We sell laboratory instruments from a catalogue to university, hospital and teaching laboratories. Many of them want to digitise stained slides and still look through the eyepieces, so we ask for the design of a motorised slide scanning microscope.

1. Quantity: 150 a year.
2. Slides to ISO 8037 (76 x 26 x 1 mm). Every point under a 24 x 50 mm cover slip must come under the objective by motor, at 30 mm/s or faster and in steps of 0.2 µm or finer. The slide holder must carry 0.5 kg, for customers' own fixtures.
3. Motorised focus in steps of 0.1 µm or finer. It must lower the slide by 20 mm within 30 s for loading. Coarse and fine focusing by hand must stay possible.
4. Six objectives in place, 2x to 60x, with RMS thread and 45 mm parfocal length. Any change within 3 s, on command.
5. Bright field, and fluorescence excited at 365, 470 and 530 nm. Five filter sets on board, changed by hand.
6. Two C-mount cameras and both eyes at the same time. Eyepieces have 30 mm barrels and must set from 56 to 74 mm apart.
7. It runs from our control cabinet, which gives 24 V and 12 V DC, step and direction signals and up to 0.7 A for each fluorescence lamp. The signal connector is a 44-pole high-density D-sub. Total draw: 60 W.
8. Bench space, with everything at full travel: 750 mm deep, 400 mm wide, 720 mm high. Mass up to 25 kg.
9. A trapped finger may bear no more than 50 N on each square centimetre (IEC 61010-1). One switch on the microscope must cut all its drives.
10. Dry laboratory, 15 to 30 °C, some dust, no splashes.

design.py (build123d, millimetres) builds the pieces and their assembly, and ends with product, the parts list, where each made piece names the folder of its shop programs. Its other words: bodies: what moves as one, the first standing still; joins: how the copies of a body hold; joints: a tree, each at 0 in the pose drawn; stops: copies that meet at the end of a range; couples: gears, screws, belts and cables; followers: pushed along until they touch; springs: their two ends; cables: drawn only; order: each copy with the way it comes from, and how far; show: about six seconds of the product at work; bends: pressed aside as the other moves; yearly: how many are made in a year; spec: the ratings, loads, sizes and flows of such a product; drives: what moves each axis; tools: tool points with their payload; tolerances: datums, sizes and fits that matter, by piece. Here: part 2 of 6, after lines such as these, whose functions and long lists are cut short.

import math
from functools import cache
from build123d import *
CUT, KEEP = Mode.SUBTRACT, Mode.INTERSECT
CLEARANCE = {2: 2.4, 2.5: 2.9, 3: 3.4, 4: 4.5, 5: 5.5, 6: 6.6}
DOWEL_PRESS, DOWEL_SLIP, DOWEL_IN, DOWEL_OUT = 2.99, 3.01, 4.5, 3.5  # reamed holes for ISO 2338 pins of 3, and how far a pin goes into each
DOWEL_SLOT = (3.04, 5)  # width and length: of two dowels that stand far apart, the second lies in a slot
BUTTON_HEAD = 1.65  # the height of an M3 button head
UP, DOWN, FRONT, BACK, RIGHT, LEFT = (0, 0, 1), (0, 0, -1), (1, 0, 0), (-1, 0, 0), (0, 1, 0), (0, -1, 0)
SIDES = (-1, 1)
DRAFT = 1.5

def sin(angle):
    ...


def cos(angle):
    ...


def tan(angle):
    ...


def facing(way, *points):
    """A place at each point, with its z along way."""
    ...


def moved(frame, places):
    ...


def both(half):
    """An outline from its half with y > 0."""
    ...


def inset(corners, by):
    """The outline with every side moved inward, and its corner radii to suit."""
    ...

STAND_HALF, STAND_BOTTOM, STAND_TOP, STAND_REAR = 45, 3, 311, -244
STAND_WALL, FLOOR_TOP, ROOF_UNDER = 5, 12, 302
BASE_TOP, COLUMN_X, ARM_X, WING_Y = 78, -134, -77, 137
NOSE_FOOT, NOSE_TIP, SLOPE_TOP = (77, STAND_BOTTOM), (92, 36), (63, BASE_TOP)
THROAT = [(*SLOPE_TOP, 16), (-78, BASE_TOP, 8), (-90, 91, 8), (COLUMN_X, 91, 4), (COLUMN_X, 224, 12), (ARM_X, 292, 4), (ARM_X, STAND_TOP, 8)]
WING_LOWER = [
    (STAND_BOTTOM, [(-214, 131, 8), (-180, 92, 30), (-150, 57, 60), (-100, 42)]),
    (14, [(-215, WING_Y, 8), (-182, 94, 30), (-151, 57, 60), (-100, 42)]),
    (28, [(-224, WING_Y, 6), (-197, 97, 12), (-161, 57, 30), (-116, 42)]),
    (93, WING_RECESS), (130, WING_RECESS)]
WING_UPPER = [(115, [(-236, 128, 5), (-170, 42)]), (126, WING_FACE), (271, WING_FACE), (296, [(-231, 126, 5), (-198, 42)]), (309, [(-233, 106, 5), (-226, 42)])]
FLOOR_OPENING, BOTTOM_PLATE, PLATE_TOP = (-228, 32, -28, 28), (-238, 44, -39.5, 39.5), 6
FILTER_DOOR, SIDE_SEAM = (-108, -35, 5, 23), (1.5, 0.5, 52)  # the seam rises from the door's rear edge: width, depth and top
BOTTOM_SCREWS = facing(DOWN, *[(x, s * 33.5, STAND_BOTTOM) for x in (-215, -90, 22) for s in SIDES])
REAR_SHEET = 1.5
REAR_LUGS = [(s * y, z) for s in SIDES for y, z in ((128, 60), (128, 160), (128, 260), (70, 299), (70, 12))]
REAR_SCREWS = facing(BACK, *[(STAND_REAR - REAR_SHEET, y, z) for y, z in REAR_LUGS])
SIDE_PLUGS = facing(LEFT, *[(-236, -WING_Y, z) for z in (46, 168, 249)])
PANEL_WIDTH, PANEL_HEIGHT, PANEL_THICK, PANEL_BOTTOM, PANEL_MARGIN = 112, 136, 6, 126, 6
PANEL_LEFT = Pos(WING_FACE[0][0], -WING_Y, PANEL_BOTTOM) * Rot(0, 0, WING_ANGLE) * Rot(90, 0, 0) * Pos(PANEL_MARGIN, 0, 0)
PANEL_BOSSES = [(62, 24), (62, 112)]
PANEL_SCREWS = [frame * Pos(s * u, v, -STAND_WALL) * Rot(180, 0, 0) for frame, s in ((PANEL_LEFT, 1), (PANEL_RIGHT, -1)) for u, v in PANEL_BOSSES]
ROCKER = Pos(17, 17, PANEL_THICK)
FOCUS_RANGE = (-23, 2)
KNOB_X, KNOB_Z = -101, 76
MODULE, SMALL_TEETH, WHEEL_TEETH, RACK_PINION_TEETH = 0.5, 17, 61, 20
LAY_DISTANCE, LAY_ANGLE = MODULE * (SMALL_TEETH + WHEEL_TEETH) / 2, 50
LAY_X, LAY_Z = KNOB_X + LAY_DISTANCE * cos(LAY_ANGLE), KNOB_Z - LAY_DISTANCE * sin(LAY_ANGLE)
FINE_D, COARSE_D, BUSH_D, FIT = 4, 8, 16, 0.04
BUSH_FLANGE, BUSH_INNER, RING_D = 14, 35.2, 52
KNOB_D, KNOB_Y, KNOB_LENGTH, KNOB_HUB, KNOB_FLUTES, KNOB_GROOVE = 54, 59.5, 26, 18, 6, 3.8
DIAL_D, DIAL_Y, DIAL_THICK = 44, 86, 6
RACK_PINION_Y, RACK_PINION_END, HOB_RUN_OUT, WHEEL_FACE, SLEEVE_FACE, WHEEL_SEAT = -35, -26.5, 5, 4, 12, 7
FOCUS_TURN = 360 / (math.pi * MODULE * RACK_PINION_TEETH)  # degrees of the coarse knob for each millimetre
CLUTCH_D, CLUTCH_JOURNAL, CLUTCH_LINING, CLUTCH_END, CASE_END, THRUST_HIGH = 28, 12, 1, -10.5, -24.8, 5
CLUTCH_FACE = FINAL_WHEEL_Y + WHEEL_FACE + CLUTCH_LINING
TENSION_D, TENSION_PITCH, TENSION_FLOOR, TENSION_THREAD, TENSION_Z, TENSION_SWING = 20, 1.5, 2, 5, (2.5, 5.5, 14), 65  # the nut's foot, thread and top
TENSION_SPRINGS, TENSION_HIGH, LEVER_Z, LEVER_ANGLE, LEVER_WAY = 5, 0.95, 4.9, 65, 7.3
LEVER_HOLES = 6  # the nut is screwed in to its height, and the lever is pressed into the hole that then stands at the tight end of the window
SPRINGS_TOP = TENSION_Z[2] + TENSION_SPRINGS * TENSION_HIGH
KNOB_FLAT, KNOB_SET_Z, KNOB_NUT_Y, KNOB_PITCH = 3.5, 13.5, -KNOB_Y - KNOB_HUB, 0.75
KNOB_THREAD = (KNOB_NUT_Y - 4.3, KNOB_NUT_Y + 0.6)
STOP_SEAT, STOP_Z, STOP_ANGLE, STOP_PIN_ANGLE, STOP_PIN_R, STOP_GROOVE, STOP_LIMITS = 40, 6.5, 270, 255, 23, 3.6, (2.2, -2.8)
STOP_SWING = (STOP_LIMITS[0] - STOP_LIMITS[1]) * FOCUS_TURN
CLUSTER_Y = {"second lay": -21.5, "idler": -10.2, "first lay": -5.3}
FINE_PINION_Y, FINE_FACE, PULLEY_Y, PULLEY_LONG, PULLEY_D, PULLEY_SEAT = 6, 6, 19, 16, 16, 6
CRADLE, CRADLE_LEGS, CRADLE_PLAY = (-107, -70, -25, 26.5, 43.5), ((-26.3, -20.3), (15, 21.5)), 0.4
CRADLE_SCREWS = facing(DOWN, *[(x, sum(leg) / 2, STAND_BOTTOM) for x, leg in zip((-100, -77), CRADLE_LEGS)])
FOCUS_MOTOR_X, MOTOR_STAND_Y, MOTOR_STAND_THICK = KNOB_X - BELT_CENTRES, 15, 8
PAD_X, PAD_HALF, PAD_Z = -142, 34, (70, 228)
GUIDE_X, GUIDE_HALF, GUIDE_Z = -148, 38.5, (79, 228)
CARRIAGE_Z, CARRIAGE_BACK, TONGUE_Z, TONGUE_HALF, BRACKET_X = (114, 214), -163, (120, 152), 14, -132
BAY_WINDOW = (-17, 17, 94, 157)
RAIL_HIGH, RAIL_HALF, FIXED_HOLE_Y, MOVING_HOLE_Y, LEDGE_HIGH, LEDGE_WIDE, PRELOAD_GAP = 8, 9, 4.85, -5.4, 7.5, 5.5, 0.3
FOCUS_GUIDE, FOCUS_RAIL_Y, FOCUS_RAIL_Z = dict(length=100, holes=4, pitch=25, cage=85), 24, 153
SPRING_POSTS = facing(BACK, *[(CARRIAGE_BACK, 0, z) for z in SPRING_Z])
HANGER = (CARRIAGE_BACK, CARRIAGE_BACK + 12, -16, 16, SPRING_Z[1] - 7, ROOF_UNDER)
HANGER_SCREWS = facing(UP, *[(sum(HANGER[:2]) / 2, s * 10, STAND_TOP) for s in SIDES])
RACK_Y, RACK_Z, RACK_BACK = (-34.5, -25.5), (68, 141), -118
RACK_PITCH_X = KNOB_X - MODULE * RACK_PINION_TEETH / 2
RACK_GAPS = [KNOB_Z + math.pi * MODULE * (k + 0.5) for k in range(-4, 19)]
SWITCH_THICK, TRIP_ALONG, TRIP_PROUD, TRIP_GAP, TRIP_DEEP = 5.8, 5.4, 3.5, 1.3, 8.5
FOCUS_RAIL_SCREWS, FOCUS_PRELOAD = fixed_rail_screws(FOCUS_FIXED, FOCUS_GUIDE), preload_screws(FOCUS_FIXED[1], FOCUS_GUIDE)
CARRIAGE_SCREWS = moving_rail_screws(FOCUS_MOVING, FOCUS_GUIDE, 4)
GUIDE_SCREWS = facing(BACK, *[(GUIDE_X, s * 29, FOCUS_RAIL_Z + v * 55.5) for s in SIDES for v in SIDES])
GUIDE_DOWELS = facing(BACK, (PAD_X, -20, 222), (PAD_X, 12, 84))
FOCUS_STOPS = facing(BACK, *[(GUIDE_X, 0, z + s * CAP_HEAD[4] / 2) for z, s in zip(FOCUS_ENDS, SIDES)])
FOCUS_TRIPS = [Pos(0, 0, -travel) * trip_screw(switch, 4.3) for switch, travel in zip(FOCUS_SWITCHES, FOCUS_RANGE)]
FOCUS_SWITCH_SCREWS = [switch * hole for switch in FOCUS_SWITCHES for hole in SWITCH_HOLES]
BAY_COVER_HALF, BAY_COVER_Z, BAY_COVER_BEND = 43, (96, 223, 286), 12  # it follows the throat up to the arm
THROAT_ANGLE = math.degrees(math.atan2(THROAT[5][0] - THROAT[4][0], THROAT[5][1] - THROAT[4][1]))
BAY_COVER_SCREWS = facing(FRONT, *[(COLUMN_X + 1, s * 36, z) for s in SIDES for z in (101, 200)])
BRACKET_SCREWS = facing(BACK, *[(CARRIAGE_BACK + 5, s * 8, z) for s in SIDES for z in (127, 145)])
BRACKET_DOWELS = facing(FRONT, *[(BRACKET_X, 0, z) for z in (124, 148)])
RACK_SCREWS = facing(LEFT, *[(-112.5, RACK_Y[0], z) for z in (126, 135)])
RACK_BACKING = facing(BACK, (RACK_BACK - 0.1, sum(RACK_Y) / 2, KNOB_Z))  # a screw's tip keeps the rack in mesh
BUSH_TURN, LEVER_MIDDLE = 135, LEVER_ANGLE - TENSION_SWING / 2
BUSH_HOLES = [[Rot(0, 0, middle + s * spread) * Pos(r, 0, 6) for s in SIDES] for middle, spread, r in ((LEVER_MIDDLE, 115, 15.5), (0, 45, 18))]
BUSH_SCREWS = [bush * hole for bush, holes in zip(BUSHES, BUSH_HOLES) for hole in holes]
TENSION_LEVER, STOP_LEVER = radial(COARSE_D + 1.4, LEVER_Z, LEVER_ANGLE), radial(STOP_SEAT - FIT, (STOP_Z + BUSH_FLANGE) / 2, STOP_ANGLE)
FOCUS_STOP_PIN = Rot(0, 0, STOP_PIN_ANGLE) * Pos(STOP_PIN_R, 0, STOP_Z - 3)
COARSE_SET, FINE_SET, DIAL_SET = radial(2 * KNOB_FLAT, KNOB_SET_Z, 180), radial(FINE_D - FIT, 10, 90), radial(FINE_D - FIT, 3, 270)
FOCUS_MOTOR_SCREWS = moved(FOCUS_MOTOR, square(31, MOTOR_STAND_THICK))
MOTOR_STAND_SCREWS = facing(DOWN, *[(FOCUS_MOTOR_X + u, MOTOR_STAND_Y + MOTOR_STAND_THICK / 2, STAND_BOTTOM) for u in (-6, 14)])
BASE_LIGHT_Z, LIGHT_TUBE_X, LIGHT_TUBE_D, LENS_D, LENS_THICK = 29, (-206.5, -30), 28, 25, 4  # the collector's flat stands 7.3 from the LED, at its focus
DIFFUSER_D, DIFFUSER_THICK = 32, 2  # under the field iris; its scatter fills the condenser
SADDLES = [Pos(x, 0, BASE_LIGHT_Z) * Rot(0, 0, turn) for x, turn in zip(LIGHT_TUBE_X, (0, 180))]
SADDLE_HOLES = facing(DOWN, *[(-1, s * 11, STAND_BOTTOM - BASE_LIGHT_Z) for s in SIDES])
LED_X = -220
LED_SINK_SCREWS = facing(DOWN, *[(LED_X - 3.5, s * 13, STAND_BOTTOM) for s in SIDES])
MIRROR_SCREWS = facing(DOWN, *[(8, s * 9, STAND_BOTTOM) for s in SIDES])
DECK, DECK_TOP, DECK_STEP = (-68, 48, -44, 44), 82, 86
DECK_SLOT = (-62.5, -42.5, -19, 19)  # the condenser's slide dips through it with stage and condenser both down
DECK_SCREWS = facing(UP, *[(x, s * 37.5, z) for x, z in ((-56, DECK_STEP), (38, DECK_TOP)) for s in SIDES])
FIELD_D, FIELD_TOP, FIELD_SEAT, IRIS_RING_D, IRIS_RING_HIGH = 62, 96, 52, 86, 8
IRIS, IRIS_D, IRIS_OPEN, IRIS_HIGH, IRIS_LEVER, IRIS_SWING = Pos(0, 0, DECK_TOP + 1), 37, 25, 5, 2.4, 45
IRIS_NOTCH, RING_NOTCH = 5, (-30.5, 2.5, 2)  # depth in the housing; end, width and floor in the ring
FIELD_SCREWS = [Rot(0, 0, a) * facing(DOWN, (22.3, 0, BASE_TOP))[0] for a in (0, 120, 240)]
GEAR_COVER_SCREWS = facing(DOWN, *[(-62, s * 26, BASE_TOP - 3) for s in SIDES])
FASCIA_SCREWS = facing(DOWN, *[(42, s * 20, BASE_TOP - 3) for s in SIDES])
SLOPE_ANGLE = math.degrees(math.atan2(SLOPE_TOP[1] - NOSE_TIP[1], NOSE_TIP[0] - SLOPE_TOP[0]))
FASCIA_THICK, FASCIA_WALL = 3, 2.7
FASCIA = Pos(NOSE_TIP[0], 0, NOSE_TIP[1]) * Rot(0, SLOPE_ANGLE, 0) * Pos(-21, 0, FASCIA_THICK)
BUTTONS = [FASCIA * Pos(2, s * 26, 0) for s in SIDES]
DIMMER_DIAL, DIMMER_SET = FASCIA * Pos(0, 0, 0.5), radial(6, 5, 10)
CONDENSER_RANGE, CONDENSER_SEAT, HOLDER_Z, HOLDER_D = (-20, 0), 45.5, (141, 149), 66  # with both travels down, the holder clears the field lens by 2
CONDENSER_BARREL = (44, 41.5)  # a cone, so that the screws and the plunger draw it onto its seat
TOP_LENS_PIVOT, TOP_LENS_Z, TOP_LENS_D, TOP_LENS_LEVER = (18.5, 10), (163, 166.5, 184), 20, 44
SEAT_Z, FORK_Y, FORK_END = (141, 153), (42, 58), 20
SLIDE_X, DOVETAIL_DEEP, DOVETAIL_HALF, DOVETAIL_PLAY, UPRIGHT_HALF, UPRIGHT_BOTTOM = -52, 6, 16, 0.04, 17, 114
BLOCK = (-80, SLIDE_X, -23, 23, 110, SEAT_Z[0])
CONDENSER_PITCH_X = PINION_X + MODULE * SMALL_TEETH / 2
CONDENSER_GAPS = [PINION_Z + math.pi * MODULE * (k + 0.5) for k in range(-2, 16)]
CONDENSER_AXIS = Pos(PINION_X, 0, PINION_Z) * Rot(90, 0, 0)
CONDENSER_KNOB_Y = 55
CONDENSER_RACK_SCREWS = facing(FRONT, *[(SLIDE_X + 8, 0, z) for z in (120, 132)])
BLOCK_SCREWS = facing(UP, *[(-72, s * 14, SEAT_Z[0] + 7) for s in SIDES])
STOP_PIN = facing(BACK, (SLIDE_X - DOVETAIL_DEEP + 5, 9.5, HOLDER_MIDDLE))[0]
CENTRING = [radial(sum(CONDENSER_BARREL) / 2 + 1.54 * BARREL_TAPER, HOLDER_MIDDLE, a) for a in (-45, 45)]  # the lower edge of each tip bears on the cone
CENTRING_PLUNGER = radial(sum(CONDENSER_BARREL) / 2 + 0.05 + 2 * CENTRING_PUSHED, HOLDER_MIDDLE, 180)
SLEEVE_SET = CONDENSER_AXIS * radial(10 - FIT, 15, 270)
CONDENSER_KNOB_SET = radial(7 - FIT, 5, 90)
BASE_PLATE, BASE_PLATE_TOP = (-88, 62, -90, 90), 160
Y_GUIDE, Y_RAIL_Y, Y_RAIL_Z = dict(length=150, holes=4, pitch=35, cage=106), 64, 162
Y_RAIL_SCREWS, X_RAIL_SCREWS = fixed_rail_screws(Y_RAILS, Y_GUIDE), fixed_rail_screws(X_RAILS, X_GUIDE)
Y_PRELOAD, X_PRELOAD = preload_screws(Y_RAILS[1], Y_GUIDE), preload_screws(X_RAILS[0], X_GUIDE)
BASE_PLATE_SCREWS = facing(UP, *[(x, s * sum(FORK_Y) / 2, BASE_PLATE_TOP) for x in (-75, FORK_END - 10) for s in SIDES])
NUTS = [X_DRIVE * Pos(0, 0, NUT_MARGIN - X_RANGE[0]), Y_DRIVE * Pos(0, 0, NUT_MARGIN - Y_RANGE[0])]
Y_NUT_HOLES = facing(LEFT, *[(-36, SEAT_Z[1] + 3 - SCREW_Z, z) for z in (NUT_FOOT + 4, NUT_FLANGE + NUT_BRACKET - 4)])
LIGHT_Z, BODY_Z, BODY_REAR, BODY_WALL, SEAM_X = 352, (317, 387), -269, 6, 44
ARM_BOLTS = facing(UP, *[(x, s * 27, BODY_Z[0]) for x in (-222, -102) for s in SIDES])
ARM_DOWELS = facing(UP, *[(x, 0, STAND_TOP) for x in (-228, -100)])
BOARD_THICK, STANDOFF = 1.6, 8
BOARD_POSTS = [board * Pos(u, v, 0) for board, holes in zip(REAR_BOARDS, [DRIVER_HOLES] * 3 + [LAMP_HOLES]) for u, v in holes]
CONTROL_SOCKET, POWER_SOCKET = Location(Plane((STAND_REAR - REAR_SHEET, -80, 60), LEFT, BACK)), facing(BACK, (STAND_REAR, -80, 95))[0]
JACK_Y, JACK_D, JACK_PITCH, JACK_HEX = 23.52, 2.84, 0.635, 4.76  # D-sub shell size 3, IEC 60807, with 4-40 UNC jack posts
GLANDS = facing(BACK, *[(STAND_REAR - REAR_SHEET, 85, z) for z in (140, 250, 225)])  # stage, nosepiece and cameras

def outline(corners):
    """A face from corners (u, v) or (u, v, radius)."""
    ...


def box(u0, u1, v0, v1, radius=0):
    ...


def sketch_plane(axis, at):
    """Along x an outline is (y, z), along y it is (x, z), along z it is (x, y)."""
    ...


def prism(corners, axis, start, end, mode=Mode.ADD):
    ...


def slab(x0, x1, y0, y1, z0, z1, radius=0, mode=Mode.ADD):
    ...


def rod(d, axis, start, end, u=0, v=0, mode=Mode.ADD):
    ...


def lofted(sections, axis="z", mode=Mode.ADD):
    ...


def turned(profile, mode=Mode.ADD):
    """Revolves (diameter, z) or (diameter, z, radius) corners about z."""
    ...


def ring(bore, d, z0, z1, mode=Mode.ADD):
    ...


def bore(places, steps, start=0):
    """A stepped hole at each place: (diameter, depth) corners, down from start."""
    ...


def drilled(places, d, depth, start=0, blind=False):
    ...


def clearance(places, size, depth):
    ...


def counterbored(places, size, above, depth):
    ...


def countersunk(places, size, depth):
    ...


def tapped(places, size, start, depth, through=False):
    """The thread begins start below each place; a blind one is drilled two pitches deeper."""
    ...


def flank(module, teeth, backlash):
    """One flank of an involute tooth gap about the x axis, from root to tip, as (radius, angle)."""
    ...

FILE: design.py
def gear_teeth(module, teeth, z0, z1, backlash=0.05):
    """Cuts the gaps of a spur gear, the first on +x."""
    side = flank(module, teeth, backlash)
    side[-1] = (side[-1][0] + 0.02, side[-1][1] + 0.01 / side[-1][0])
    corners = [(r * math.cos(k * math.tau / teeth + s * a), r * math.sin(k * math.tau / teeth + s * a)) for k in range(teeth) for s in SIDES for r, a in side[::s]]
    prism(Face(Wire.make_circle(side[-1][0] + 0.5), [Wire.make_polygon(corners)]), "z", z0, z1, CUT)


def rack_teeth(module, pitch_x, way, gaps, y0, y1, backlash=0.05):
    """Cuts the gaps of an upright rack whose teeth point along way * x, at the heights given."""
    half = (math.pi * module / 2 + backlash) / 2
    gap = outline([(pitch_x + way * h, s * (half + h * tan(20))) for s in SIDES for h in (-1.25 * module, module + 0.1)[::s]])
    cutter = Solid.extrude(sketch_plane("y", y0).location * gap, (0, y1 - y0, 0))
    with Locations(*[(0, 0, z) for z in gaps]):
        add(cutter, mode=CUT)


def flutes(d, count, cutter, z0, z1, depth):
    """Finger grooves round a knob."""
    groove = Solid.make_cylinder(cutter / 2, z1 - z0, Plane.XY.offset(z0))
    with PolarLocations(d / 2 + cutter / 2 - depth, count):
        add(groove, mode=CUT)


def arc_slot(r, start, end, wide):
    """The face of a round-ended slot along an arc about the origin."""
    at = lambda radius, angle, on=0: (Rot(0, 0, angle) * Pos(radius, on)).position
    inner, outer, middle = r - wide / 2, r + wide / 2, (start + end) / 2
    arcs = [(at(outer, start), at(outer, middle), at(outer, end)), (at(outer, end), at(r, end, wide / 2), at(inner, end)),
            (at(inner, end), at(inner, middle), at(inner, start)), (at(inner, start), at(r, start, -wide / 2), at(outer, start))]
    return Face(Wire([Edge.make_three_point_arc(*arc) for arc in arcs]))


def trip_holes(screws):
    tapped(screws, 3, TRIP_PROUD - BUTTON_HEAD, TRIP_DEEP)


def edges_at(part, axis, value):
    """The edges that lie flat at that value along the axis."""
    index = "xyz".index(axis)
    return [e for e in part.edges() if all(abs(tuple(e @ t)[index] - value) < 1e-4 for t in (0, 0.37, 1))]


def set_hole(places, size, wall, thread):
    """A radial hole for a set screw, tapped next to the seat."""
    bore(places, [(CLEARANCE[size], -wall - 1), (CLEARANCE[size], -thread), (size, -thread), (size, 1.6)] if wall > thread else [(size, -wall - 1), (size, 1.6)])


def dowel_seats(places, through=0):
    """The holes that dowels are pressed into; each place lies on the joint, and faces the other piece."""
    drilled(places, DOWEL_PRESS, through or DOWEL_IN + 0.7, blind=not through)


def dowel_holes(places, through=0):
    """The holes in the piece that slips over them."""
    drilled([place * Rot(180, 0, 0) for place in places], DOWEL_SLIP, through or DOWEL_OUT + 0.7, blind=not through)


def dowel_hole_and_slot(places, through):
    """The slot for the far dowel points at the near one, so that it only keeps its piece from turning."""
    (near, far), (wide, long) = places, DOWEL_SLOT
    dowel_holes([near], through)
    plane = Plane(far.position, far.position - near.position, far.z_axis.direction)
    extrude(plane.location * outline(box(-long / 2, long / 2, -wide / 2, wide / 2, wide / 2)), through, dir=plane.z_dir, mode=CUT)


def key_holes(screws, low, high):
    """Lets a key reach screws that are tightened in place through the plate over them."""
    drilled([Pos(screw.position.X, screw.position.Y, high) for screw in screws], 3.2, high - low)


def piloted(places, start, depth):
    """Pilot holes for 2.9 tapping screws."""
    drilled(places, 2.3, depth, start)


# ---------------------------------------------------------------- Stand

def slope_at(z):
    return NOSE_TIP[0] - (z - NOSE_TIP[1]) / tan(SLOPE_ANGLE), z


def base_body(z0, z1, wall=0):
    """Base and column, over length at the rear: the nose leans forward and is crowned for draft."""
    lean = Vector(NOSE_TIP[0] - NOSE_FOOT[0], 0, NOSE_TIP[1] - NOSE_FOOT[1])
    nose = NOSE_FOOT[0] + (z0 - NOSE_FOOT[1]) * lean.X / lean.Z - 1.1 * wall
    plan = both([(2 * STAND_REAR, STAND_HALF - wall), (nose - 1.5, STAND_HALF - wall, 13 - wall), (nose, 0)])
    extrude(Pos(0, 0, z0) * outline(plan), lean.length * (z1 - z0) / lean.Z, dir=lean)


def wing_plan(half, wall=0):
    """Both wings across z, from the corners of the right one's front."""
    plan = both([(STAND_REAR - 60, half[0][1]), *half])
    return inset(plan, wall) if wall else plan


@cache
def stand_skin():
    with BuildPart() as wings:
        for rows in (WING_LOWER, WING_UPPER):
            lofted([(z, wing_plan(half)) for z, half in rows])
        top = WING_UPPER[-1][0]
        crown = [(0, top + 1), (WING_Y + 1, top + 1 - WING_Y * tan(DRAFT)), (WING_Y + 1, 0), (-WING_Y - 1, 0), (-WING_Y - 1, top + 1 - WING_Y * tan(DRAFT))]
        prism(crown, "x", STAND_REAR, 0, KEEP)
    with BuildPart() as skin:
        base_body(STAND_BOTTOM, STAND_TOP + 1)
        prism([(STAND_REAR, 0), slope_at(0), *THROAT, (STAND_REAR, STAND_TOP)], "y", -WING_Y, WING_Y, KEEP)
        add(wings.part)
    return skin.part


@cache
def stand_room(stock=0):
    """The core's room, with its openings; stock is left on the guide pad."""
    inner, back = STAND_HALF - STAND_WALL, COLUMN_X - 6
    lower = [(z, wing_plan(half, 1.2 * STAND_WALL)) for z, half in WING_LOWER]
    upper = [(z, wing_plan(half, STAND_WALL)) for z, half in WING_UPPER[1:-1]]
    with BuildPart() as wings:
        lofted([(STAND_BOTTOM + STAND_WALL, lower[0][1]), (17, lower[1][1]), (26, lower[2][1]), (91, lower[3][1]), (140, lower[4][1])])
        lofted([(120, wing_plan(WING_UPPER[0][1], STAND_WALL)), (131, upper[0][1]), (268, upper[1][1]), (292, upper[2][1]), (303, wing_plan(WING_UPPER[-1][1], STAND_WALL))])
        slab(STAND_REAR - 6 * STAND_WALL, 0, -WING_Y, WING_Y, 0, STAND_TOP, mode=KEEP)
        slab(STAND_REAR - 40, 0, -STAND_HALF, STAND_HALF, 0, FLOOR_TOP, mode=CUT)
        slab(STAND_REAR - 40, 0, -STAND_HALF, STAND_HALF, ROOF_UNDER, STAND_TOP, mode=CUT)
    with BuildPart() as room:
        base_body(FLOOR_TOP, ROOF_UNDER, STAND_WALL)
        prism([(STAND_REAR - 30, 0), (130, 0), (130, 96), (COLUMN_X, 96), (COLUMN_X, PAD_Z[0]), (back, PAD_Z[0]), (back, 226, 14), (ARM_X - 6, 294, 4), (ARM_X - 6, STAND_TOP),
               (STAND_REAR - 30, STAND_TOP)], "y", -WING_Y, WING_Y, KEEP)
        add(wings.part)
        slab(PAD_X - stock, back + 3, -PAD_HALF, PAD_HALF, *PAD_Z, mode=CUT)
        prism(box(22, inner, PAD_Z[0] - 5, 87), "x", PAD_X - 6, COLUMN_X + 1)  # the belt's way
        prism(box(*BAY_WINDOW, 4), "x", PAD_X - 6, COLUMN_X + 2)
        slab(*FLOOR_OPENING, 0, FLOOR_TOP + 1, 8)
        for side in SIDES:
            rod(26, "y", *sorted((side * (inner - 4), side * STAND_HALF)), KNOB_X, KNOB_Z, CUT)
        for place in DECK_SCREWS:
            x, y, _ = place.position
            slab(x - 5, x + 5, *sorted((math.copysign(33, y), math.copysign(STAND_HALF + 3, y))), BASE_TOP - 10, 100, 3, CUT)
        for y, z in REAR_LUGS:
            rod(10, "x", STAND_REAR - 4, STAND_REAR + 11, y, z, CUT)
    return room.part


@cache
def make_stand():
    with BuildPart() as stand:
        add(stand_skin())
        add(stand_room(), mode=CUT)
        slab(*BOTTOM_PLATE, 0, PLATE_TOP, 9, CUT)
        prism(box(*FILTER_DOOR, 3), "y", -STAND_HALF - 1, -STAND_HALF + 1, CUT)
        rod(BUSH_D, "y", -STAND_HALF, STAND_HALF, KNOB_X, KNOB_Z, CUT)
        rod(FINE_D, "y", -STAND_HALF, STAND_HALF, LAY_X, LAY_Z, CUT)
        tapped(BUSH_SCREWS, 3, 6, STAND_WALL, through=True)
        tapped(BOTTOM_SCREWS, 3, 3, FLOOR_TOP - PLATE_TOP, through=True)
        tapped(REAR_SCREWS, 3, REAR_SHEET, 7)
        tapped(ARM_BOLTS, 5, BODY_Z[0] - STAND_TOP, STAND_TOP - ROOF_UNDER, through=True)
        tapped([Pos(*place.position.to_tuple()[:2], BASE_TOP) for place in DECK_SCREWS], 3, 0, 10, through=True)
        tapped(GUIDE_SCREWS, 4, PAD_X - GUIDE_X, COLUMN_X - PAD_X, through=True)
        drilled(FOCUS_STOPS, CLEARANCE[4], 1, PAD_X - GUIDE_X, blind=True)  # for their tips
        dowel_seats(GUIDE_DOWELS + ARM_DOWELS)
        countersunk(HANGER_SCREWS, 3, STAND_TOP - ROOF_UNDER)
        tapped(RACK_BACKING, 4, PAD_X - RACK_BACKING[0].position.X, COLUMN_X - PAD_X, through=True)
        tapped(BAY_COVER_SCREWS, 3, 1, 9, through=True)
        drilled(PANEL_SCREWS, CLEARANCE[3], STAND_WALL + 2, -1)
        drilled([PANEL_LEFT * ROCKER], 23.5, STAND_WALL + 1, PANEL_THICK)
        drilled(SIDE_PLUGS, 6, 7)
        wide, deep, top = SIDE_SEAM
        for side in SIDES:
            prism(box(FILTER_DOOR[0], FILTER_DOOR[0] + wide, 0, top, wide / 2), "y", *sorted((side * (STAND_HALF - deep), side * (STAND_HALF + 1))), CUT)
    return stand.part


def panel(side):
    """A side panel, still solid, its upper outer corner swept; panel_back makes it a shallow tray with two bosses and ribs."""
    face = [(0, 0, 2), (side * PANEL_WIDTH, 0, 3), (side * PANEL_WIDTH, PANEL_HEIGHT, 4), (0, PANEL_HEIGHT, 11)]
    prism(face, "z", 0, PANEL_THICK)
    return face


def panel_back(face, side):
    prism(inset(face, 2.5), "z", 0, PANEL_THICK - 2.5, CUT)
    for u, v in PANEL_BOSSES:
        rod(9, "z", 0, PANEL_THICK - 1, side * u, v)
    for k in (1, 2, 3):
        slab(*sorted((side * 2, side * (PANEL_WIDTH - 2))), k * PANEL_HEIGHT / 4 - 1, k * PANEL_HEIGHT / 4 + 1, 0, PANEL_THICK - 1)
    drilled(facing(DOWN, *[(side * u, v, 0) for u, v in PANEL_BOSSES]), 4, 4.6)


@cache
def make_left_panel():
    with BuildPart() as piece:
        face = panel(1)
        fillet(edges_at(piece, "z", PANEL_THICK), 1.5)
        panel_back(face, 1)
        u, v, _ = ROCKER.position
        slab(u - 9.6, u + 9.6, v - 6.45, v + 6.45, 0, PANEL_THICK, mode=CUT)
    return piece.part


@cache
def make_right_panel():
    with BuildPart() as piece:
        face = panel(-1)
        fillet(edges_at(piece, "z", PANEL_THICK), 1.5)
        panel_back(face, -1)
    return piece.part


@cache
def make_filter_door():  # a blank, cemented in
    with BuildPart() as piece:
        prism(inset(box(*FILTER_DOOR, 3), 0.4), "y", -STAND_HALF, -STAND_HALF + 1)
    return piece.part


@cache
def make_rear_cover():
    with BuildPart() as piece:
        prism(both_ways([(0, 6), (128, 6, 6), (134, 18, 6), (134, 270, 6), (124, 294, 6), (105, 305, 6), (0, 305)]), "x", STAND_REAR - REAR_SHEET, STAND_REAR)
        clearance(REAR_SCREWS, 3, REAR_SHEET)
        clearance(moved(Pos(-STANDOFF, 0, 0), BOARD_POSTS), 3, REAR_SHEET)
        drilled(GLANDS, 12.3, REAR_SHEET + 2, -1)
        drilled([POWER_SOCKET], 12.2, REAR_SHEET + 2, -REAR_SHEET - 1)
        _, y, z = CONTROL_SOCKET.position
        for half, high, radius in ((21.25, 5.7, 2.5), (JACK_Y + 1.55, 1.55, 1.55)):  # front-mount cut-out for D-sub shell size 3
            prism(box(y - half, y + half, z - high, z + high, radius), "x", STAND_REAR - 3, STAND_REAR + 1, CUT)
        vents = [outline(box(y - 18, y + 18, z - 1.5, z + 1.5, 1.5)) for y, low in ((0, 22), (-85, 225), (85, 40)) for z in range(low, low + 42, 7)]
        for vent in vents:
            prism(vent, "x", STAND_REAR - 3, STAND_REAR + 1, CUT)
    return piece.part


def both_ways(half):
    """An outline from its half with u > 0."""
    return [*half[1:-1], *[(-p[0], *p[1:]) for p in reversed(half[1:-1])]]


@cache
def make_bottom_plate():
    with BuildPart() as piece:
        prism(inset(box(*BOTTOM_PLATE, 9), 0.4), "z", STAND_BOTTOM, PLATE_TOP)
        countersunk(BOTTOM_SCREWS + LED_SINK_SCREWS + MIRROR_SCREWS + [s * h for s in SADDLES for h in SADDLE_HOLES], 3, 3)
        clearance(CRADLE_SCREWS, 3, 3)
        for place in MOTOR_STAND_SCREWS:  # slots tension the belt
            x, y, _ = place.position
            slab(x - 3.75, x + 3.75, y - 2.25, y + 2.25, 0, PLATE_TOP, 2.25, CUT)
    return piece.part


@cache
def make_bay_cover():
    (low, knee, top), half, r = BAY_COVER_Z, BAY_COVER_HALF, BAY_COVER_BEND
    end = COLUMN_X + (top - knee) * tan(THROAT_ANGLE)
    with BuildPart() as piece:
        prism([(COLUMN_X, low), (COLUMN_X + 1, low), (COLUMN_X + 1, knee - tan(THROAT_ANGLE / 2), r - 1), (end + cos(THROAT_ANGLE), top - sin(THROAT_ANGLE)), (end, top), (COLUMN_X, knee, r)], "y", -half, half)
        prism(box(-TONGUE_HALF - 1, TONGUE_HALF + 1, 90, TONGUE_Z[1] + FOCUS_RANGE[1] + 1, 1), "x", COLUMN_X, COLUMN_X + 1, CUT)
        clearance(BAY_COVER_SCREWS, 3, 1)
    return piece.part


# ---------------------------------------------------------------- Focus drive

@cache
def make_focus_guide_base():
    (low, high), thick, reach = GUIDE_Z, PAD_X - GUIDE_X, FOCUS_GUIDE["length"] / 2
    with BuildPart() as piece:
        prism([(-GUIDE_HALF, low, 2), (16, low, 2), (23, low + 7, 8.2), (GUIDE_HALF, low + 7, 2), (GUIDE_HALF, high, 2), (-GUIDE_HALF, high, 2)], "x", GUIDE_X, PAD_X)  # cut back over the belt
        for side, gap in zip(SIDES, (0, PRELOAD_GAP)):
            prism(box(*sorted((side * (FOCUS_RAIL_Y + RAIL_HALF + gap), side * GUIDE_HALF)), FOCUS_RAIL_Z - reach, FOCUS_RAIL_Z + reach), "x", GUIDE_X - LEDGE_HIGH, GUIDE_X)
        prism(box(*BAY_WINDOW, 6.2), "x", GUIDE_X, PAD_X, CUT)
        tapped(FOCUS_RAIL_SCREWS, 3, 4.6, thick, through=True)
        tapped(FOCUS_STOPS, 4, 0, thick, through=True)
        tapped(FOCUS_SWITCH_SCREWS, 2, SWITCH_THICK, thick, through=True)
        tapped(FOCUS_PRELOAD, 3, -LEDGE_WIDE, LEDGE_WIDE, through=True)
        clearance(GUIDE_SCREWS, 4, thick)
        dowel_hole_and_slot(GUIDE_DOWELS, thick)
    return piece.part


@cache
def make_focus_carriage():
    face, rib = GUIDE_X - RAIL_HIGH, FOCUS_RAIL_Y - RAIL_HALF
    with BuildPart() as piece:
        prism(box(-FOCUS_RAIL_Y, FOCUS_RAIL_Y, *CARRIAGE_Z, 2), "x", CARRIAGE_BACK, face)
        prism(box(-rib, rib, *CARRIAGE_Z), "x", face, GUIDE_X - 1)
        prism(box(-TONGUE_HALF, TONGUE_HALF, *TONGUE_Z), "x", GUIDE_X - 1, BRACKET_X)
        counterbored(CARRIAGE_SCREWS, 3, 3, 4)
        counterbored(BRACKET_SCREWS, 4, 5, BRACKET_X - CARRIAGE_BACK - 5)
        dowel_seats(BRACKET_DOWELS)
        tapped(SPRING_POSTS[:1], 4, 0, 9.5)
        trip_holes(FOCUS_TRIPS)
    return piece.part


@cache
def make_spring_hanger():
    with BuildPart() as piece:
        slab(*HANGER)
        tapped(SPRING_POSTS[1:], 4, 0, HANGER[1] - HANGER[0], through=True)
        tapped(HANGER_SCREWS, 3, STAND_TOP - ROOF_UNDER, 8)
    return piece.part


@cache
def make_stage_bracket():
    """A fork, open to the front, that the condenser's holder rises into."""
    (inner, outer), notch = FORK_Y, UPRIGHT_HALF + 5
    with BuildPart() as piece:
        prism(both([(BRACKET_X, 36, 3), (-95, outer, 20), (FORK_END, outer, 6), (FORK_END, inner, 3), (-20, inner, 12), (SLIDE_X + 10, notch, 3), (SLIDE_X - 11, notch, 3.5)]), "z", *SEAT_Z)
        slab(BRACKET_X, BLOCK[0] - 4, RACK_Y[1], -RACK_Y[1], TONGUE_Z[0], SEAT_Z[0])
        tapped(BRACKET_SCREWS, 4, BRACKET_X - CARRIAGE_BACK - 5, 11)
        dowel_holes(BRACKET_DOWELS)
        tapped(RACK_SCREWS, 3, 9, 8.5)
        tapped(BASE_PLATE_SCREWS, 4, 7, 12, through=True)
        counterbored(BLOCK_SCREWS, 4, 5, 7)
    return piece.part


@cache
def make_focus_rack():
    with BuildPart() as piece:
        slab(RACK_BACK, RACK_PITCH_X + MODULE, *RACK_Y, *RACK_Z)
        rack_teeth(MODULE, RACK_PITCH_X, 1, RACK_GAPS, *RACK_Y)
        clearance(RACK_SCREWS, 3, 9)
    return piece.part


@cache
def make_coarse_shaft():  # its flange is the clutch's plate
    d, tip, start, journal = COARSE_D - FIT, MODULE * (RACK_PINION_TEETH + 2), KNOB_THREAD[0], CLUTCH_JOURNAL - FIT
    neck, neck_end = tip - 5 * MODULE, RACK_PINION_END + HOB_RUN_OUT
    with BuildPart() as piece:
        turned([(4.5, start), (d - 1, start), (d, start + 0.5), (d, RACK_PINION_Y), (tip, RACK_PINION_Y), (tip, RACK_PINION_END), (neck, RACK_PINION_END), (neck, neck_end), (tip, neck_end),
                (journal, neck_end + 0.5), (journal, CLUTCH_FACE), (CLUTCH_D, CLUTCH_FACE), (CLUTCH_D, CLUTCH_END - 0.5), (CLUTCH_D - 1, CLUTCH_END), (FINE_D, CLUTCH_END), (FINE_D, -38), (4.5, -38)])
        gear_teeth(MODULE, RACK_PINION_TEETH, RACK_PINION_Y, RACK_PINION_END)
        slab(-COARSE_D, -KNOB_FLAT, -COARSE_D, COARSE_D, -KNOB_Y - KNOB_SET_Z - 3, -KNOB_Y - KNOB_SET_Z + 3, mode=CUT)  # for the knob's set screw
    return piece.part


def wheel(bore_d):
    tip = MODULE * (WHEEL_TEETH + 2)
    turned([(bore_d + 0.6, 0), (tip, 0), (tip, WHEEL_FACE), (bore_d, WHEEL_FACE), (bore_d, 0.3)])
    gear_teeth(MODULE, WHEEL_TEETH, 0, WHEEL_FACE)


@cache
def make_final_wheel():
    with BuildPart() as piece:
        wheel(CLUTCH_JOURNAL)
    return piece.part


@cache
def make_train_wheel():
    with BuildPart() as piece:
        wheel(WHEEL_SEAT)
    return piece.part


def small_pinion(face, *hub):
    """hub: its (diameter, z) steps; the shaft comes in at its end."""
    tip, (d, end) = MODULE * (SMALL_TEETH + 2), hub[-1]
    turned([(FINE_D, 0), (tip, 0), (tip, face), (hub[0][0], face), *hub[:-1], (d, end - 0.3), (d - 0.6, end), (FINE_D + 0.6, end), (FINE_D, end - 0.3)])
    gear_teeth(MODULE, SMALL_TEETH, 0, face)


@cache
def make_train_pinion():
    with BuildPart() as piece:
        small_pinion(SLEEVE_FACE, (WHEEL_SEAT + 0.03, SLEEVE_FACE + WHEEL_FACE))
    return piece.part


@cache
def make_fine_pinion():  # the pulley is pressed on its hub, and their set screw goes through to the shaft
    seat, d = PULLEY_Y - FINE_PINION_Y, PULLEY_SEAT + 0.03
    with BuildPart() as piece:
        small_pinion(FINE_FACE, (WHEEL_SEAT, seat), (d, seat), (d, seat + PULLEY_LONG))
        drilled([Pos(0, 0, seat) * Rot(0, 0, -LAY_ANGLE) * pulley_set(d)], 3.2, 3, -0.5)
    return piece.part


def gear_seat(x, z, d, y0, y1):
    """A trough, open upward, that a gear lies in until its shaft is pushed through."""
    r = d / 2 + CRADLE_PLAY
    prism(box(x - r, x + r, z - r, z + 60, r), "y", y0 - 0.3, y1 + 0.3, CUT)

@cache
def make_gear_cradle():  # the train is laid in it on the bench, and its walls keep the lay gears in line
    (x0, x1, y0, y1, under), pinion, tip = CRADLE, MODULE * (SMALL_TEETH + 2), MODULE * (WHEEL_TEETH + 2)
    with BuildPart() as piece:
        slab(x0, x1, y0, CRADLE_LEGS[1][1], under, LAY_Z - 1.5)
        slab(x0, KNOB_X + 6, CLUSTER_Y["first lay"], y1, under, KNOB_Z - 2)
        for leg in CRADLE_LEGS:
            slab(x0, x1, *leg, PLATE_TOP, under)
        for name, axis, spare in (("first lay", (LAY_X, LAY_Z), 0), ("idler", (KNOB_X, KNOB_Z), 0.5), ("second lay", (LAY_X, LAY_Z), 0)):
            y = CLUSTER_Y[name] + SLEEVE_FACE
            gear_seat(*axis, pinion, CLUSTER_Y[name], y)
            gear_seat(*axis, tip, y, y + WHEEL_FACE + spare)
        gear_seat(LAY_X, LAY_Z, FINE_D, y0, y1)
        for d, start, end in ((pinion, FINE_PINION_Y, FINE_PINION_Y + FINE_FACE), (WHEEL_SEAT, FINE_PINION_Y, PULLEY_Y), (PULLEY_D, PULLEY_Y, y1)):
            gear_seat(KNOB_X, KNOB_Z, d, start, end)
        piloted(CRADLE_SCREWS, 3, 9)
    return piece.part


def shaft_profile(start, end):
    """(diameter, z) corners of a ground shaft with a lead-in at each end."""
    return [(FINE_D - 1, start), (FINE_D - FIT, start + 1), (FINE_D - FIT, end - 1), (FINE_D - 1, end)]


def shaft(start, end):
    turned([(0, start), *shaft_profile(start, end), (0, end)])


@cache
def make_fine_shaft():
    with BuildPart() as piece:
        shaft(-DIAL_Y - DIAL_THICK, KNOB_Y + 14)
    return piece.part


@cache
def make_lay_shaft():
    with BuildPart() as piece:
        shaft(0.3 - STAND_HALF, STAND_HALF - 0.3)
    return piece.part


def lever_way():
    """The window of the tension lever; its outer corners end the swing."""
    half = RING_D / 2 * sin(TENSION_SWING / 2 + math.degrees(math.asin(3.06 / RING_D)))
    with BuildSketch() as window:
        add(outline(box(0, RING_D, -half, half)))
        Circle(BUSH_D / 2 + 0.4, mode=CUT)
        fillet([v for v in window.vertices() if v.X < 1], 3.1)
    return Rot(0, 0, LEVER_MIDDLE) * window.face()


def rack_way():
    """What is cut off the pinion's case, so that the rack meets the pinion."""
    return Rot(0, 0, BUSH_TURN) * outline(box(-BUSH_D, RACK_PITCH_X + MODULE + 0.3 - KNOB_X, -BUSH_D / 2, BUSH_D / 2))


def stop_groove(start, end):
    """A groove whose ends the focus stop's pin meets at these angles."""
    spare = math.degrees((STOP_GROOVE - 3) / 2 / STOP_PIN_R)
    return arc_slot(STOP_PIN_R, start + spare, end - spare, STOP_GROOVE)


def bush_groove():
    return stop_groove(STOP_PIN_ANGLE, STOP_PIN_ANGLE + STOP_SWING)


def knob_groove():
    pin = STOP_PIN_ANGLE - BUSH_TURN
    return stop_groove(pin + (FOCUS_RANGE[0] - 0.5) * FOCUS_TURN, pin + STOP_LIMITS[0] * FOCUS_TURN)


@cache
def make_coarse_bush():
    """The coarse shaft's bearing, with the pinion's case inside and the seats of the tension nut and the stop ring outside."""
    d, case, room, inner = BUSH_D - 0.02, -CASE_END - STAND_HALF, CLUTCH_JOURNAL + 0.4, BUSH_INNER - STAND_HALF
    seat, core = STOP_SEAT - FIT, TENSION_D - TENSION_PITCH
    with BuildPart() as piece:
        turned([(room, case), (d - 0.6, case), (d, case + 0.3), (d, 0), (RING_D, 0), (RING_D, STOP_Z), (seat, STOP_Z), (seat, BUSH_FLANGE - 0.5), (seat - 1, BUSH_FLANGE), (TENSION_D, BUSH_FLANGE),
                (TENSION_D, TENSION_THREAD), (core, TENSION_THREAD), (core, TENSION_FLOOR), (COARSE_D, TENSION_FLOOR), (COARSE_D, inner + 0.3), (room, inner + 0.3)])
        prism(rack_way(), "z", case, inner, CUT)
        prism(lever_way(), "z", 0, LEVER_WAY, CUT)
        prism(bush_groove(), "z", FOCUS_STOP_PIN.position.Z - 0.3, STOP_Z, CUT)
        counterbored(BUSH_HOLES[0], 3, BUSH_FLANGE - 6, 6)
    return piece.part


@cache
def make_tension_nut():
    (foot, start, top), plain, bore_d = TENSION_Z, TENSION_D - 1.5 * TENSION_PITCH, COARSE_D + 0.4
    with BuildPart() as piece:
        turned([(bore_d, foot), (plain, foot), (plain, start), (TENSION_D, start + 1), (TENSION_D, top - 0.8), (TENSION_D - 1.6, top), (bore_d, top)])
        drilled([Rot(0, 0, k * 360 / LEVER_HOLES) * TENSION_LEVER for k in range(LEVER_HOLES)], DOWEL_PRESS, 6, -4.5)
        drilled([Rot(0, 0, LEVER_ANGLE + s * 90) * Pos(6.2, 0, top) for s in SIDES], 1.8, 3, blind=True)  # for a pin spanner
    return piece.part


@cache
def make_stop_ring():
    low, high = STOP_Z + 0.1, BUSH_FLANGE - 0.1
    with BuildPart() as piece:
        turned([(STOP_SEAT + 0.6, low), (RING_D, low), (RING_D, high), (STOP_SEAT, high), (STOP_SEAT, low + 0.3)])
        set_hole([STOP_LEVER], 4, (RING_D - STOP_SEAT) / 2, (RING_D - STOP_SEAT) / 2)
        drilled([FOCUS_STOP_PIN], DOWEL_PRESS, BUSH_FLANGE, -BUSH_FLANGE)
    return piece.part


@cache
def make_fine_bush():
    """The ring behind the right knob, which is also the fine shaft's bearing."""
    d, inner = BUSH_D - 0.02, BUSH_INNER - STAND_HALF
    with BuildPart() as piece:
        turned([(FINE_D, inner), (d - 1, inner), (d, inner + 0.5), (d, 0), (RING_D, 0), (RING_D, BUSH_FLANGE - 1), (RING_D - 2, BUSH_FLANGE), (FINE_D, BUSH_FLANGE)])
        counterbored(BUSH_HOLES[1], 3, BUSH_FLANGE - 6, 6)
    return piece.part


@cache
def make_coarse_knob():
    floor = STAND_HALF + SPRINGS_TOP + THRUST_HIGH - KNOB_Y
    with BuildPart() as piece:
        turned([(17, 0), (KNOB_D - 2, 0), (KNOB_D, 1), (KNOB_D, KNOB_LENGTH - 5, 6), (KNOB_D - 8, KNOB_LENGTH), (36, KNOB_LENGTH), (36, KNOB_HUB), (COARSE_D, KNOB_HUB), (COARSE_D, floor), (17, floor)])
        flutes(KNOB_D, 24, 6, KNOB_FLUTES, KNOB_LENGTH, 0.7)
        prism(knob_groove(), "z", 0, KNOB_GROOVE, CUT)
        set_hole([COARSE_SET], 4, KNOB_D / 2 - KNOB_FLAT, 10)
    return piece.part


@cache
def make_fine_dial():
    with BuildPart() as piece:
        turned([(FINE_D, 0), (DIAL_D, 0), (DIAL_D, DIAL_THICK - 1.5), (DIAL_D - 3, DIAL_THICK), (FINE_D, DIAL_THICK)])
        for angle in (90, 210, 330):
            rod(11, "z", DIAL_THICK - 2.5, DIAL_THICK, 12.5 * cos(angle), 12.5 * sin(angle), CUT)
        for angle in (30, 150):
            rod(5, "z", DIAL_THICK - 1, DIAL_THICK, 14 * cos(angle), 14 * sin(angle), CUT)
        set_hole([DIAL_SET], 3, (DIAL_D - FINE_D) / 2, 8)
    return piece.part


@cache
def make_fine_knob():  # on the motor's side there is only a fine knob
    top = KNOB_LENGTH + DIAL_THICK
    with BuildPart() as piece:
        turned([(FINE_D, 0), (KNOB_D - 2, 0), (KNOB_D, 1), (KNOB_D, top - 5, 6), (KNOB_D - 8, top), (36, top), (36, 15), (FINE_D, 15)])
        flutes(KNOB_D, 24, 6, KNOB_FLUTES, top, 0.7)
        set_hole([FINE_SET], 3, (KNOB_D - FINE_D) / 2, 8)
    return piece.part


@cache
def make_motor_stand():
    with BuildPart() as piece:
        prism([(FOCUS_MOTOR_X + u, z, r) for u, z, r in ((-13, PLATE_TOP, 1), (21, PLATE_TOP, 1), (21, KNOB_Z + 21, 1), (-21, KNOB_Z + 21, 1), (-21, KNOB_Z - 21, 1), (-13, KNOB_Z - 26, 8))],
              "y", MOTOR_STAND_Y, MOTOR_STAND_Y + MOTOR_STAND_THICK)
        rod(22.1, "y", MOTOR_STAND_Y, MOTOR_STAND_Y + MOTOR_STAND_THICK, FOCUS_MOTOR_X, KNOB_Z, CUT)  # NEMA 17
        clearance(FOCUS_MOTOR_SCREWS, 3, MOTOR_STAND_THICK)
        tapped(MOTOR_STAND_SCREWS, 4, 3, 9)
    return piece.part


# ---------------------------------------------------------------- Transmitted light

@cache
def make_tube_saddle():
    with BuildPart() as piece:
        prism(box(-17, 17, PLATE_TOP - BASE_LIGHT_Z, 17, 1), "x", -7, 5)
        for d, start in ((LENS_D - 3, -7), (LENS_D + 0.1, -LENS_THICK - 0.2), (LIGHT_TUBE_D + 0.3, -0.2)):
            rod(d, "x", start, 5, mode=CUT)
        tapped(SADDLE_HOLES, 3, 3, 6.5)
    return piece.part


@cache
def make_light_tube():
    with BuildPart() as piece:
        ring(LIGHT_TUBE_D - 4, LIGHT_TUBE_D, 0, LIGHT_TUBE_X[1] - LIGHT_TUBE_X[0])
    return piece.part


@cache
def make_led_sink():
    with BuildPart() as piece:
        slab(LED_X - 7, LED_X, -20, 20, PLATE_TOP, 52)
        for k in range(-3, 4):
            slab(LED_X - 19, LED_X - 7, 6.2 * k - 1.1, 6.2 * k + 1.1, FLOOR_TOP + 2, 52)
        tapped(LED_SINK_SCREWS, 3, 3, 6.5)
    return piece.part


@cache
def make_mirror_stand():
    face = BASE_LIGHT_Z - 2 * math.sqrt(2)
    with BuildPart() as piece:
        prism([(-14, PLATE_TOP), (16, PLATE_TOP), (16, face + 14), (14, face + 14), (-14, face - 14)], "y", -14, 14)
        tapped(MIRROR_SCREWS, 3, 3, 6.5)
    return piece.part


@cache
def make_deck():
    with BuildPart() as piece:
        slab(*DECK, BASE_TOP, DECK_STEP, 2)
        slab(-20, DECK[1], *DECK[2:], DECK_TOP, DECK_STEP, mode=CUT)
        rod(IRIS_RING_D + 2, "z", DECK_TOP, DECK_STEP, mode=CUT)
        rod(DIFFUSER_D - 3, "z", BASE_TOP, DECK_TOP, mode=CUT)
        rod(DIFFUSER_D + 0.1, "z", DECK_TOP - DIFFUSER_THICK, DECK_TOP, mode=CUT)
        slab(*DECK_SLOT, BASE_TOP, DECK_STEP, 3.2, CUT)
        slab(DECK_SLOT[0], 0, *DECK_SLOT[2:], DECK_TOP, DECK_STEP, 3.2, CUT)  # in the step, the slot runs on into the iris ring's recess
        countersunk(DECK_SCREWS, 3, 8)
        clearance(FIELD_SCREWS, 3, 4)
        tapped(GEAR_COVER_SCREWS, 3, 3, 8, through=True)
        tapped(FASCIA_SCREWS, 3, 3, 4, through=True)
    return piece.part


@cache
def make_field_lens_housing():
    ring_top, iris_top, apex = DECK_TOP + IRIS_RING_HIGH + 0.2, IRIS.position.Z + IRIS_HIGH, IRIS_LEVER / 2 / sin(IRIS_SWING)
    with BuildPart() as piece:
        turned([(IRIS_D + 0.1, DECK_TOP), (FIELD_SEAT - 0.1, DECK_TOP), (FIELD_SEAT - 0.1, ring_top), (FIELD_D, ring_top), (FIELD_D, FIELD_TOP - 1), (FIELD_D - 2, FIELD_TOP),
                (46, FIELD_TOP), (46, FIELD_TOP - 1.5), (36.1, FIELD_TOP - 1.5), (36.1, FIELD_TOP - 6), (30, FIELD_TOP - 6), (30, iris_top), (IRIS_D + 0.1, iris_top)])
        prism([(apex, 0), *[(apex - FIELD_D * cos(IRIS_SWING), s * FIELD_D * sin(IRIS_SWING)) for s in SIDES]], "z", DECK_TOP, DECK_TOP + IRIS_NOTCH, CUT)  # the iris lever's way
        tapped(FIELD_SCREWS, 3, 4, 7.5)
    return piece.part


@cache
def make_iris_ring():
    end, wide, floor = RING_NOTCH
    with BuildPart() as piece:
        turned([(FIELD_SEAT, 0), (IRIS_RING_D, 0), (IRIS_RING_D, IRIS_RING_HIGH - 1), (IRIS_RING_D - 2, IRIS_RING_HIGH), (FIELD_SEAT, IRIS_RING_HIGH)])
        flutes(IRIS_RING_D, 54, 3, 0, IRIS_RING_HIGH, 0.8)
        slab(end, 0, -wide / 2, wide / 2, floor, IRIS_RING_HIGH, wide / 2, CUT)  # takes the iris lever along
    return piece.part


@cache
def make_gear_cover():
    front, inner = DECK[0] - 0.3, STAND_HALF - STAND_WALL - 0.5
    with BuildPart() as piece:
        prism([(-117, 91.5), (-117, 96, 2), (-92, 96, 10), (-81, DECK_STEP, 4), (front, DECK_STEP), (front, DECK_STEP - 2), (-82, DECK_STEP - 2, 6), (-92.8, 94, 8), (-115, 94), (-115, 91.5)], "y", -inner, inner)
        slab(-118, RACK_PITCH_X + 2, -inner, RACK_Y[1] + 1, 90, 97, mode=CUT)
        prism([(front - 2, DECK_STEP - 1), (front, DECK_STEP - 1), (front, BASE_TOP), (-57, BASE_TOP), (-57, BASE_TOP - 3), (front - 2, BASE_TOP - 3, 1)], "y", -31, 31)
        prism(inset(box(*DECK_SLOT, 3.2), -2), "z", BASE_TOP - 10, BASE_TOP)  # a cup closes the deck's slot
        slab(*DECK_SLOT, BASE_TOP - 8, BASE_TOP, 3.2, CUT)
        clearance(GEAR_COVER_SCREWS, 3, 3)
    return piece.part


@cache
def make_fascia():
    lift = FASCIA_THICK / cos(SLOPE_ANGLE)
    out = lambda z, by: (slope_at(z)[0] + by / sin(SLOPE_ANGLE), z)
    low, back = NOSE_TIP[1] + 0.5, DECK[1] + 0.3
    with BuildPart() as piece:
        prism([out(low, 0.3), (*out(low + lift * cos(SLOPE_ANGLE) ** 2, FASCIA_THICK), 1), (*out(DECK_TOP, FASCIA_THICK), 20), (back, DECK_TOP), (back, BASE_TOP + 0.3), (*out(BASE_TOP + 0.3, 0.3), 16.3)], "y", -44, 44)
        with Locations(FASCIA):
            add(Solid.extrude(Pos(0, 0, -60) * outline(box(-80, 21, -44, 44, 13)), (0, 0, 80)), mode=KEEP)
        slab(37, back + 4, -26, 26, BASE_TOP - 3, BASE_TOP)
        slab(back, back + 4, -26, 26, BASE_TOP, BASE_TOP + 1)
        clearance(FASCIA_SCREWS, 3, 3)
        drilled([FASCIA], 7.2, 5, -1)
        drilled(BUTTONS, 12.2, 5, -1)
    return piece.part


@cache
def make_dimmer_dial():
    with BuildPart() as piece:
        turned([(14, 0), (28, 0), (28, 7), (25, 8.5), (0, 8.5), (0, 7.5), (6, 7.5), (6, 2.5), (14, 2.5)])
        flutes(28, 18, 3, 0, 8.5, 0.6)
        set_hole([DIMMER_SET], 3, 11, 6)
    return piece.part


# ---------------------------------------------------------------- Condenser slide

def dovetail(play):
    root = DOVETAIL_HALF - DOVETAIL_DEEP / tan(60)
    return both([(SLIDE_X, root + play), (SLIDE_X - DOVETAIL_DEEP - play, DOVETAIL_HALF + play + play / tan(60))])


@cache
def make_condenser_block():
    floor, pin = SLIDE_X - DOVETAIL_DEEP, STOP_PIN.position
    with BuildPart() as piece:
        slab(*BLOCK)
        prism(dovetail(DOVETAIL_PLAY), "z", *BLOCK[4:], CUT)
        slab(CONDENSER_PITCH_X - 1.5, SLIDE_X, -5, 5, *BLOCK[4:], mode=CUT)
        prism(box(pin.Y - 2, pin.Y + 2, pin.Z + CONDENSER_RANGE[0] - 1.5, BLOCK[5] + 5, 2), "x", floor - 3.5, floor, CUT)
        bore([CONDENSER_AXIS], [(10, BLOCK[2]), (10, 5.2), (7, 5.2), (7, BLOCK[3])])
        tapped(BLOCK_SCREWS, 4, 7, 11)
        set_hole([SLEEVE_SET], 3, 3, 3)
    return piece.part


@cache
def make_condenser_holder():
    with BuildPart() as piece:
        rod(HOLDER_D, "z", *HOLDER_Z)
        slab(SLIDE_X, -26, -UPRIGHT_HALF, UPRIGHT_HALF, *HOLDER_Z)
        fillet([e for e in piece.edges().filter_by(Axis.Z) if abs(abs(e.center().Y) - UPRIGHT_HALF) < 0.01 and e.center().X > SLIDE_X + 1], 6.5)
        slab(SLIDE_X, SLIDE_X + 8, -UPRIGHT_HALF, UPRIGHT_HALF, UPRIGHT_BOTTOM, SEAT_Z[1])
        prism(dovetail(0), "z", UPRIGHT_BOTTOM, SEAT_Z[1])
        slab(SLIDE_X - DOVETAIL_DEEP, SLIDE_X, -4.05, 4.05, UPRIGHT_BOTTOM, SEAT_Z[1], mode=CUT)
        rod(CONDENSER_SEAT, "z", *HOLDER_Z, mode=CUT)
        countersunk(CONDENSER_RACK_SCREWS, 3, 8)
        drilled([STOP_PIN], DOWEL_PRESS, 14.7, -6, blind=True)
        set_hole(CENTRING, 4, HOLDER_D / 2 - CONDENSER_BARREL[1] / 2, 13)
        set_hole([CENTRING_PLUNGER], 4, -SLIDE_X - CONDENSER_BARREL[0] / 2, 16)
    return piece.part


@cache
def make_condenser_rack():
    with BuildPart() as piece:
        slab(CONDENSER_PITCH_X - MODULE, SLIDE_X, -4, 4, UPRIGHT_BOTTOM, SEAT_Z[1] - 0.5)
        rack_teeth(MODULE, CONDENSER_PITCH_X, -1, CONDENSER_GAPS, -4, 4)
        tapped(CONDENSER_RACK_SCREWS, 3, 8, 4.8)
    return piece.part


@cache
def make_condenser_pinion():
    d, tip, end = 7 - FIT, MODULE * (SMALL_TEETH + 2), CONDENSER_KNOB_Y + 10
    with BuildPart() as piece:
        turned([(0, -20), (d - 0.8, -20), (d, -19.6), (d, -5), (tip, -5), (tip, 5), (d, 5), (d, end - 0.4), (d - 0.8, end), (0, end)])
        gear_teeth(MODULE, SMALL_TEETH, -5, 5)
    return piece.part


@cache
def make_condenser_sleeve():
    with BuildPart() as piece:
        turned([(7, 5), (9.2, 5), (10 - FIT, 5.4), (10 - FIT, BLOCK[3]), (13, BLOCK[3]), (13, CONDENSER_KNOB_Y - 0.6), (7, CONDENSER_KNOB_Y - 0.6)])
    return piece.part


@cache
def make_condenser_knob():
    with BuildPart() as piece:
        turned([(7, 0), (24, 0), (25, 0.5), (25, 11), (23, 12), (7, 12)])
        flutes(25, 18, 3, 0, 12, 0.5)
        set_hole([CONDENSER_KNOB_SET], 3, 9, 9)
    return piece.part


# ---------------------------------------------------------------- Stage

@cache
def make_base_plate():
    (rear, front), back = BASE_PLATE[:2], Y_RAIL_Y + RAIL_HALF
    mouth = 2 * TOP_LENS_PIVOT[1] + TOP_LENS_D / 2 + 2  # the condenser goes down through it with its top lens swung aside
    with BuildPart() as piece:
        slab(*BASE_PLATE, SEAT_Z[1], BASE_PLATE_TOP, 4)
        for side, gap in zip(SIDES, (0, PRELOAD_GAP)):
            slab(rear, front, *sorted((side * Y_RAIL_Y, side * (back + LEDGE_WIDE))), BASE_PLATE_TOP, Y_RAIL_Z)
            slab(rear, front, *sorted((side * (back + gap), side * (back + LEDGE_WIDE))), Y_RAIL_Z, Y_RAIL_Z + LEDGE_HIGH)
        prism(both([(-mouth, mouth, mouth), (10, mouth, 30), (front + 1, FORK_Y[0])]), "z", SEAT_Z[1], BASE_PLATE_TOP, CUT)  # the condenser comes out forward
        countersunk(BASE_PLATE_SCREWS, 4, 7)
        counterbored(moved(NUTS[1], Y_NUT_HOLES), 3, 3, 4)
        tapped(Y_RAIL_SCREWS, 3, 4.6, Y_RAIL_Z - SEAT_Z[1], through=True)
        tapped(Y_PRELOAD, 3, -LEDGE_WIDE, LEDGE_WIDE, through=True)
    return piece.part
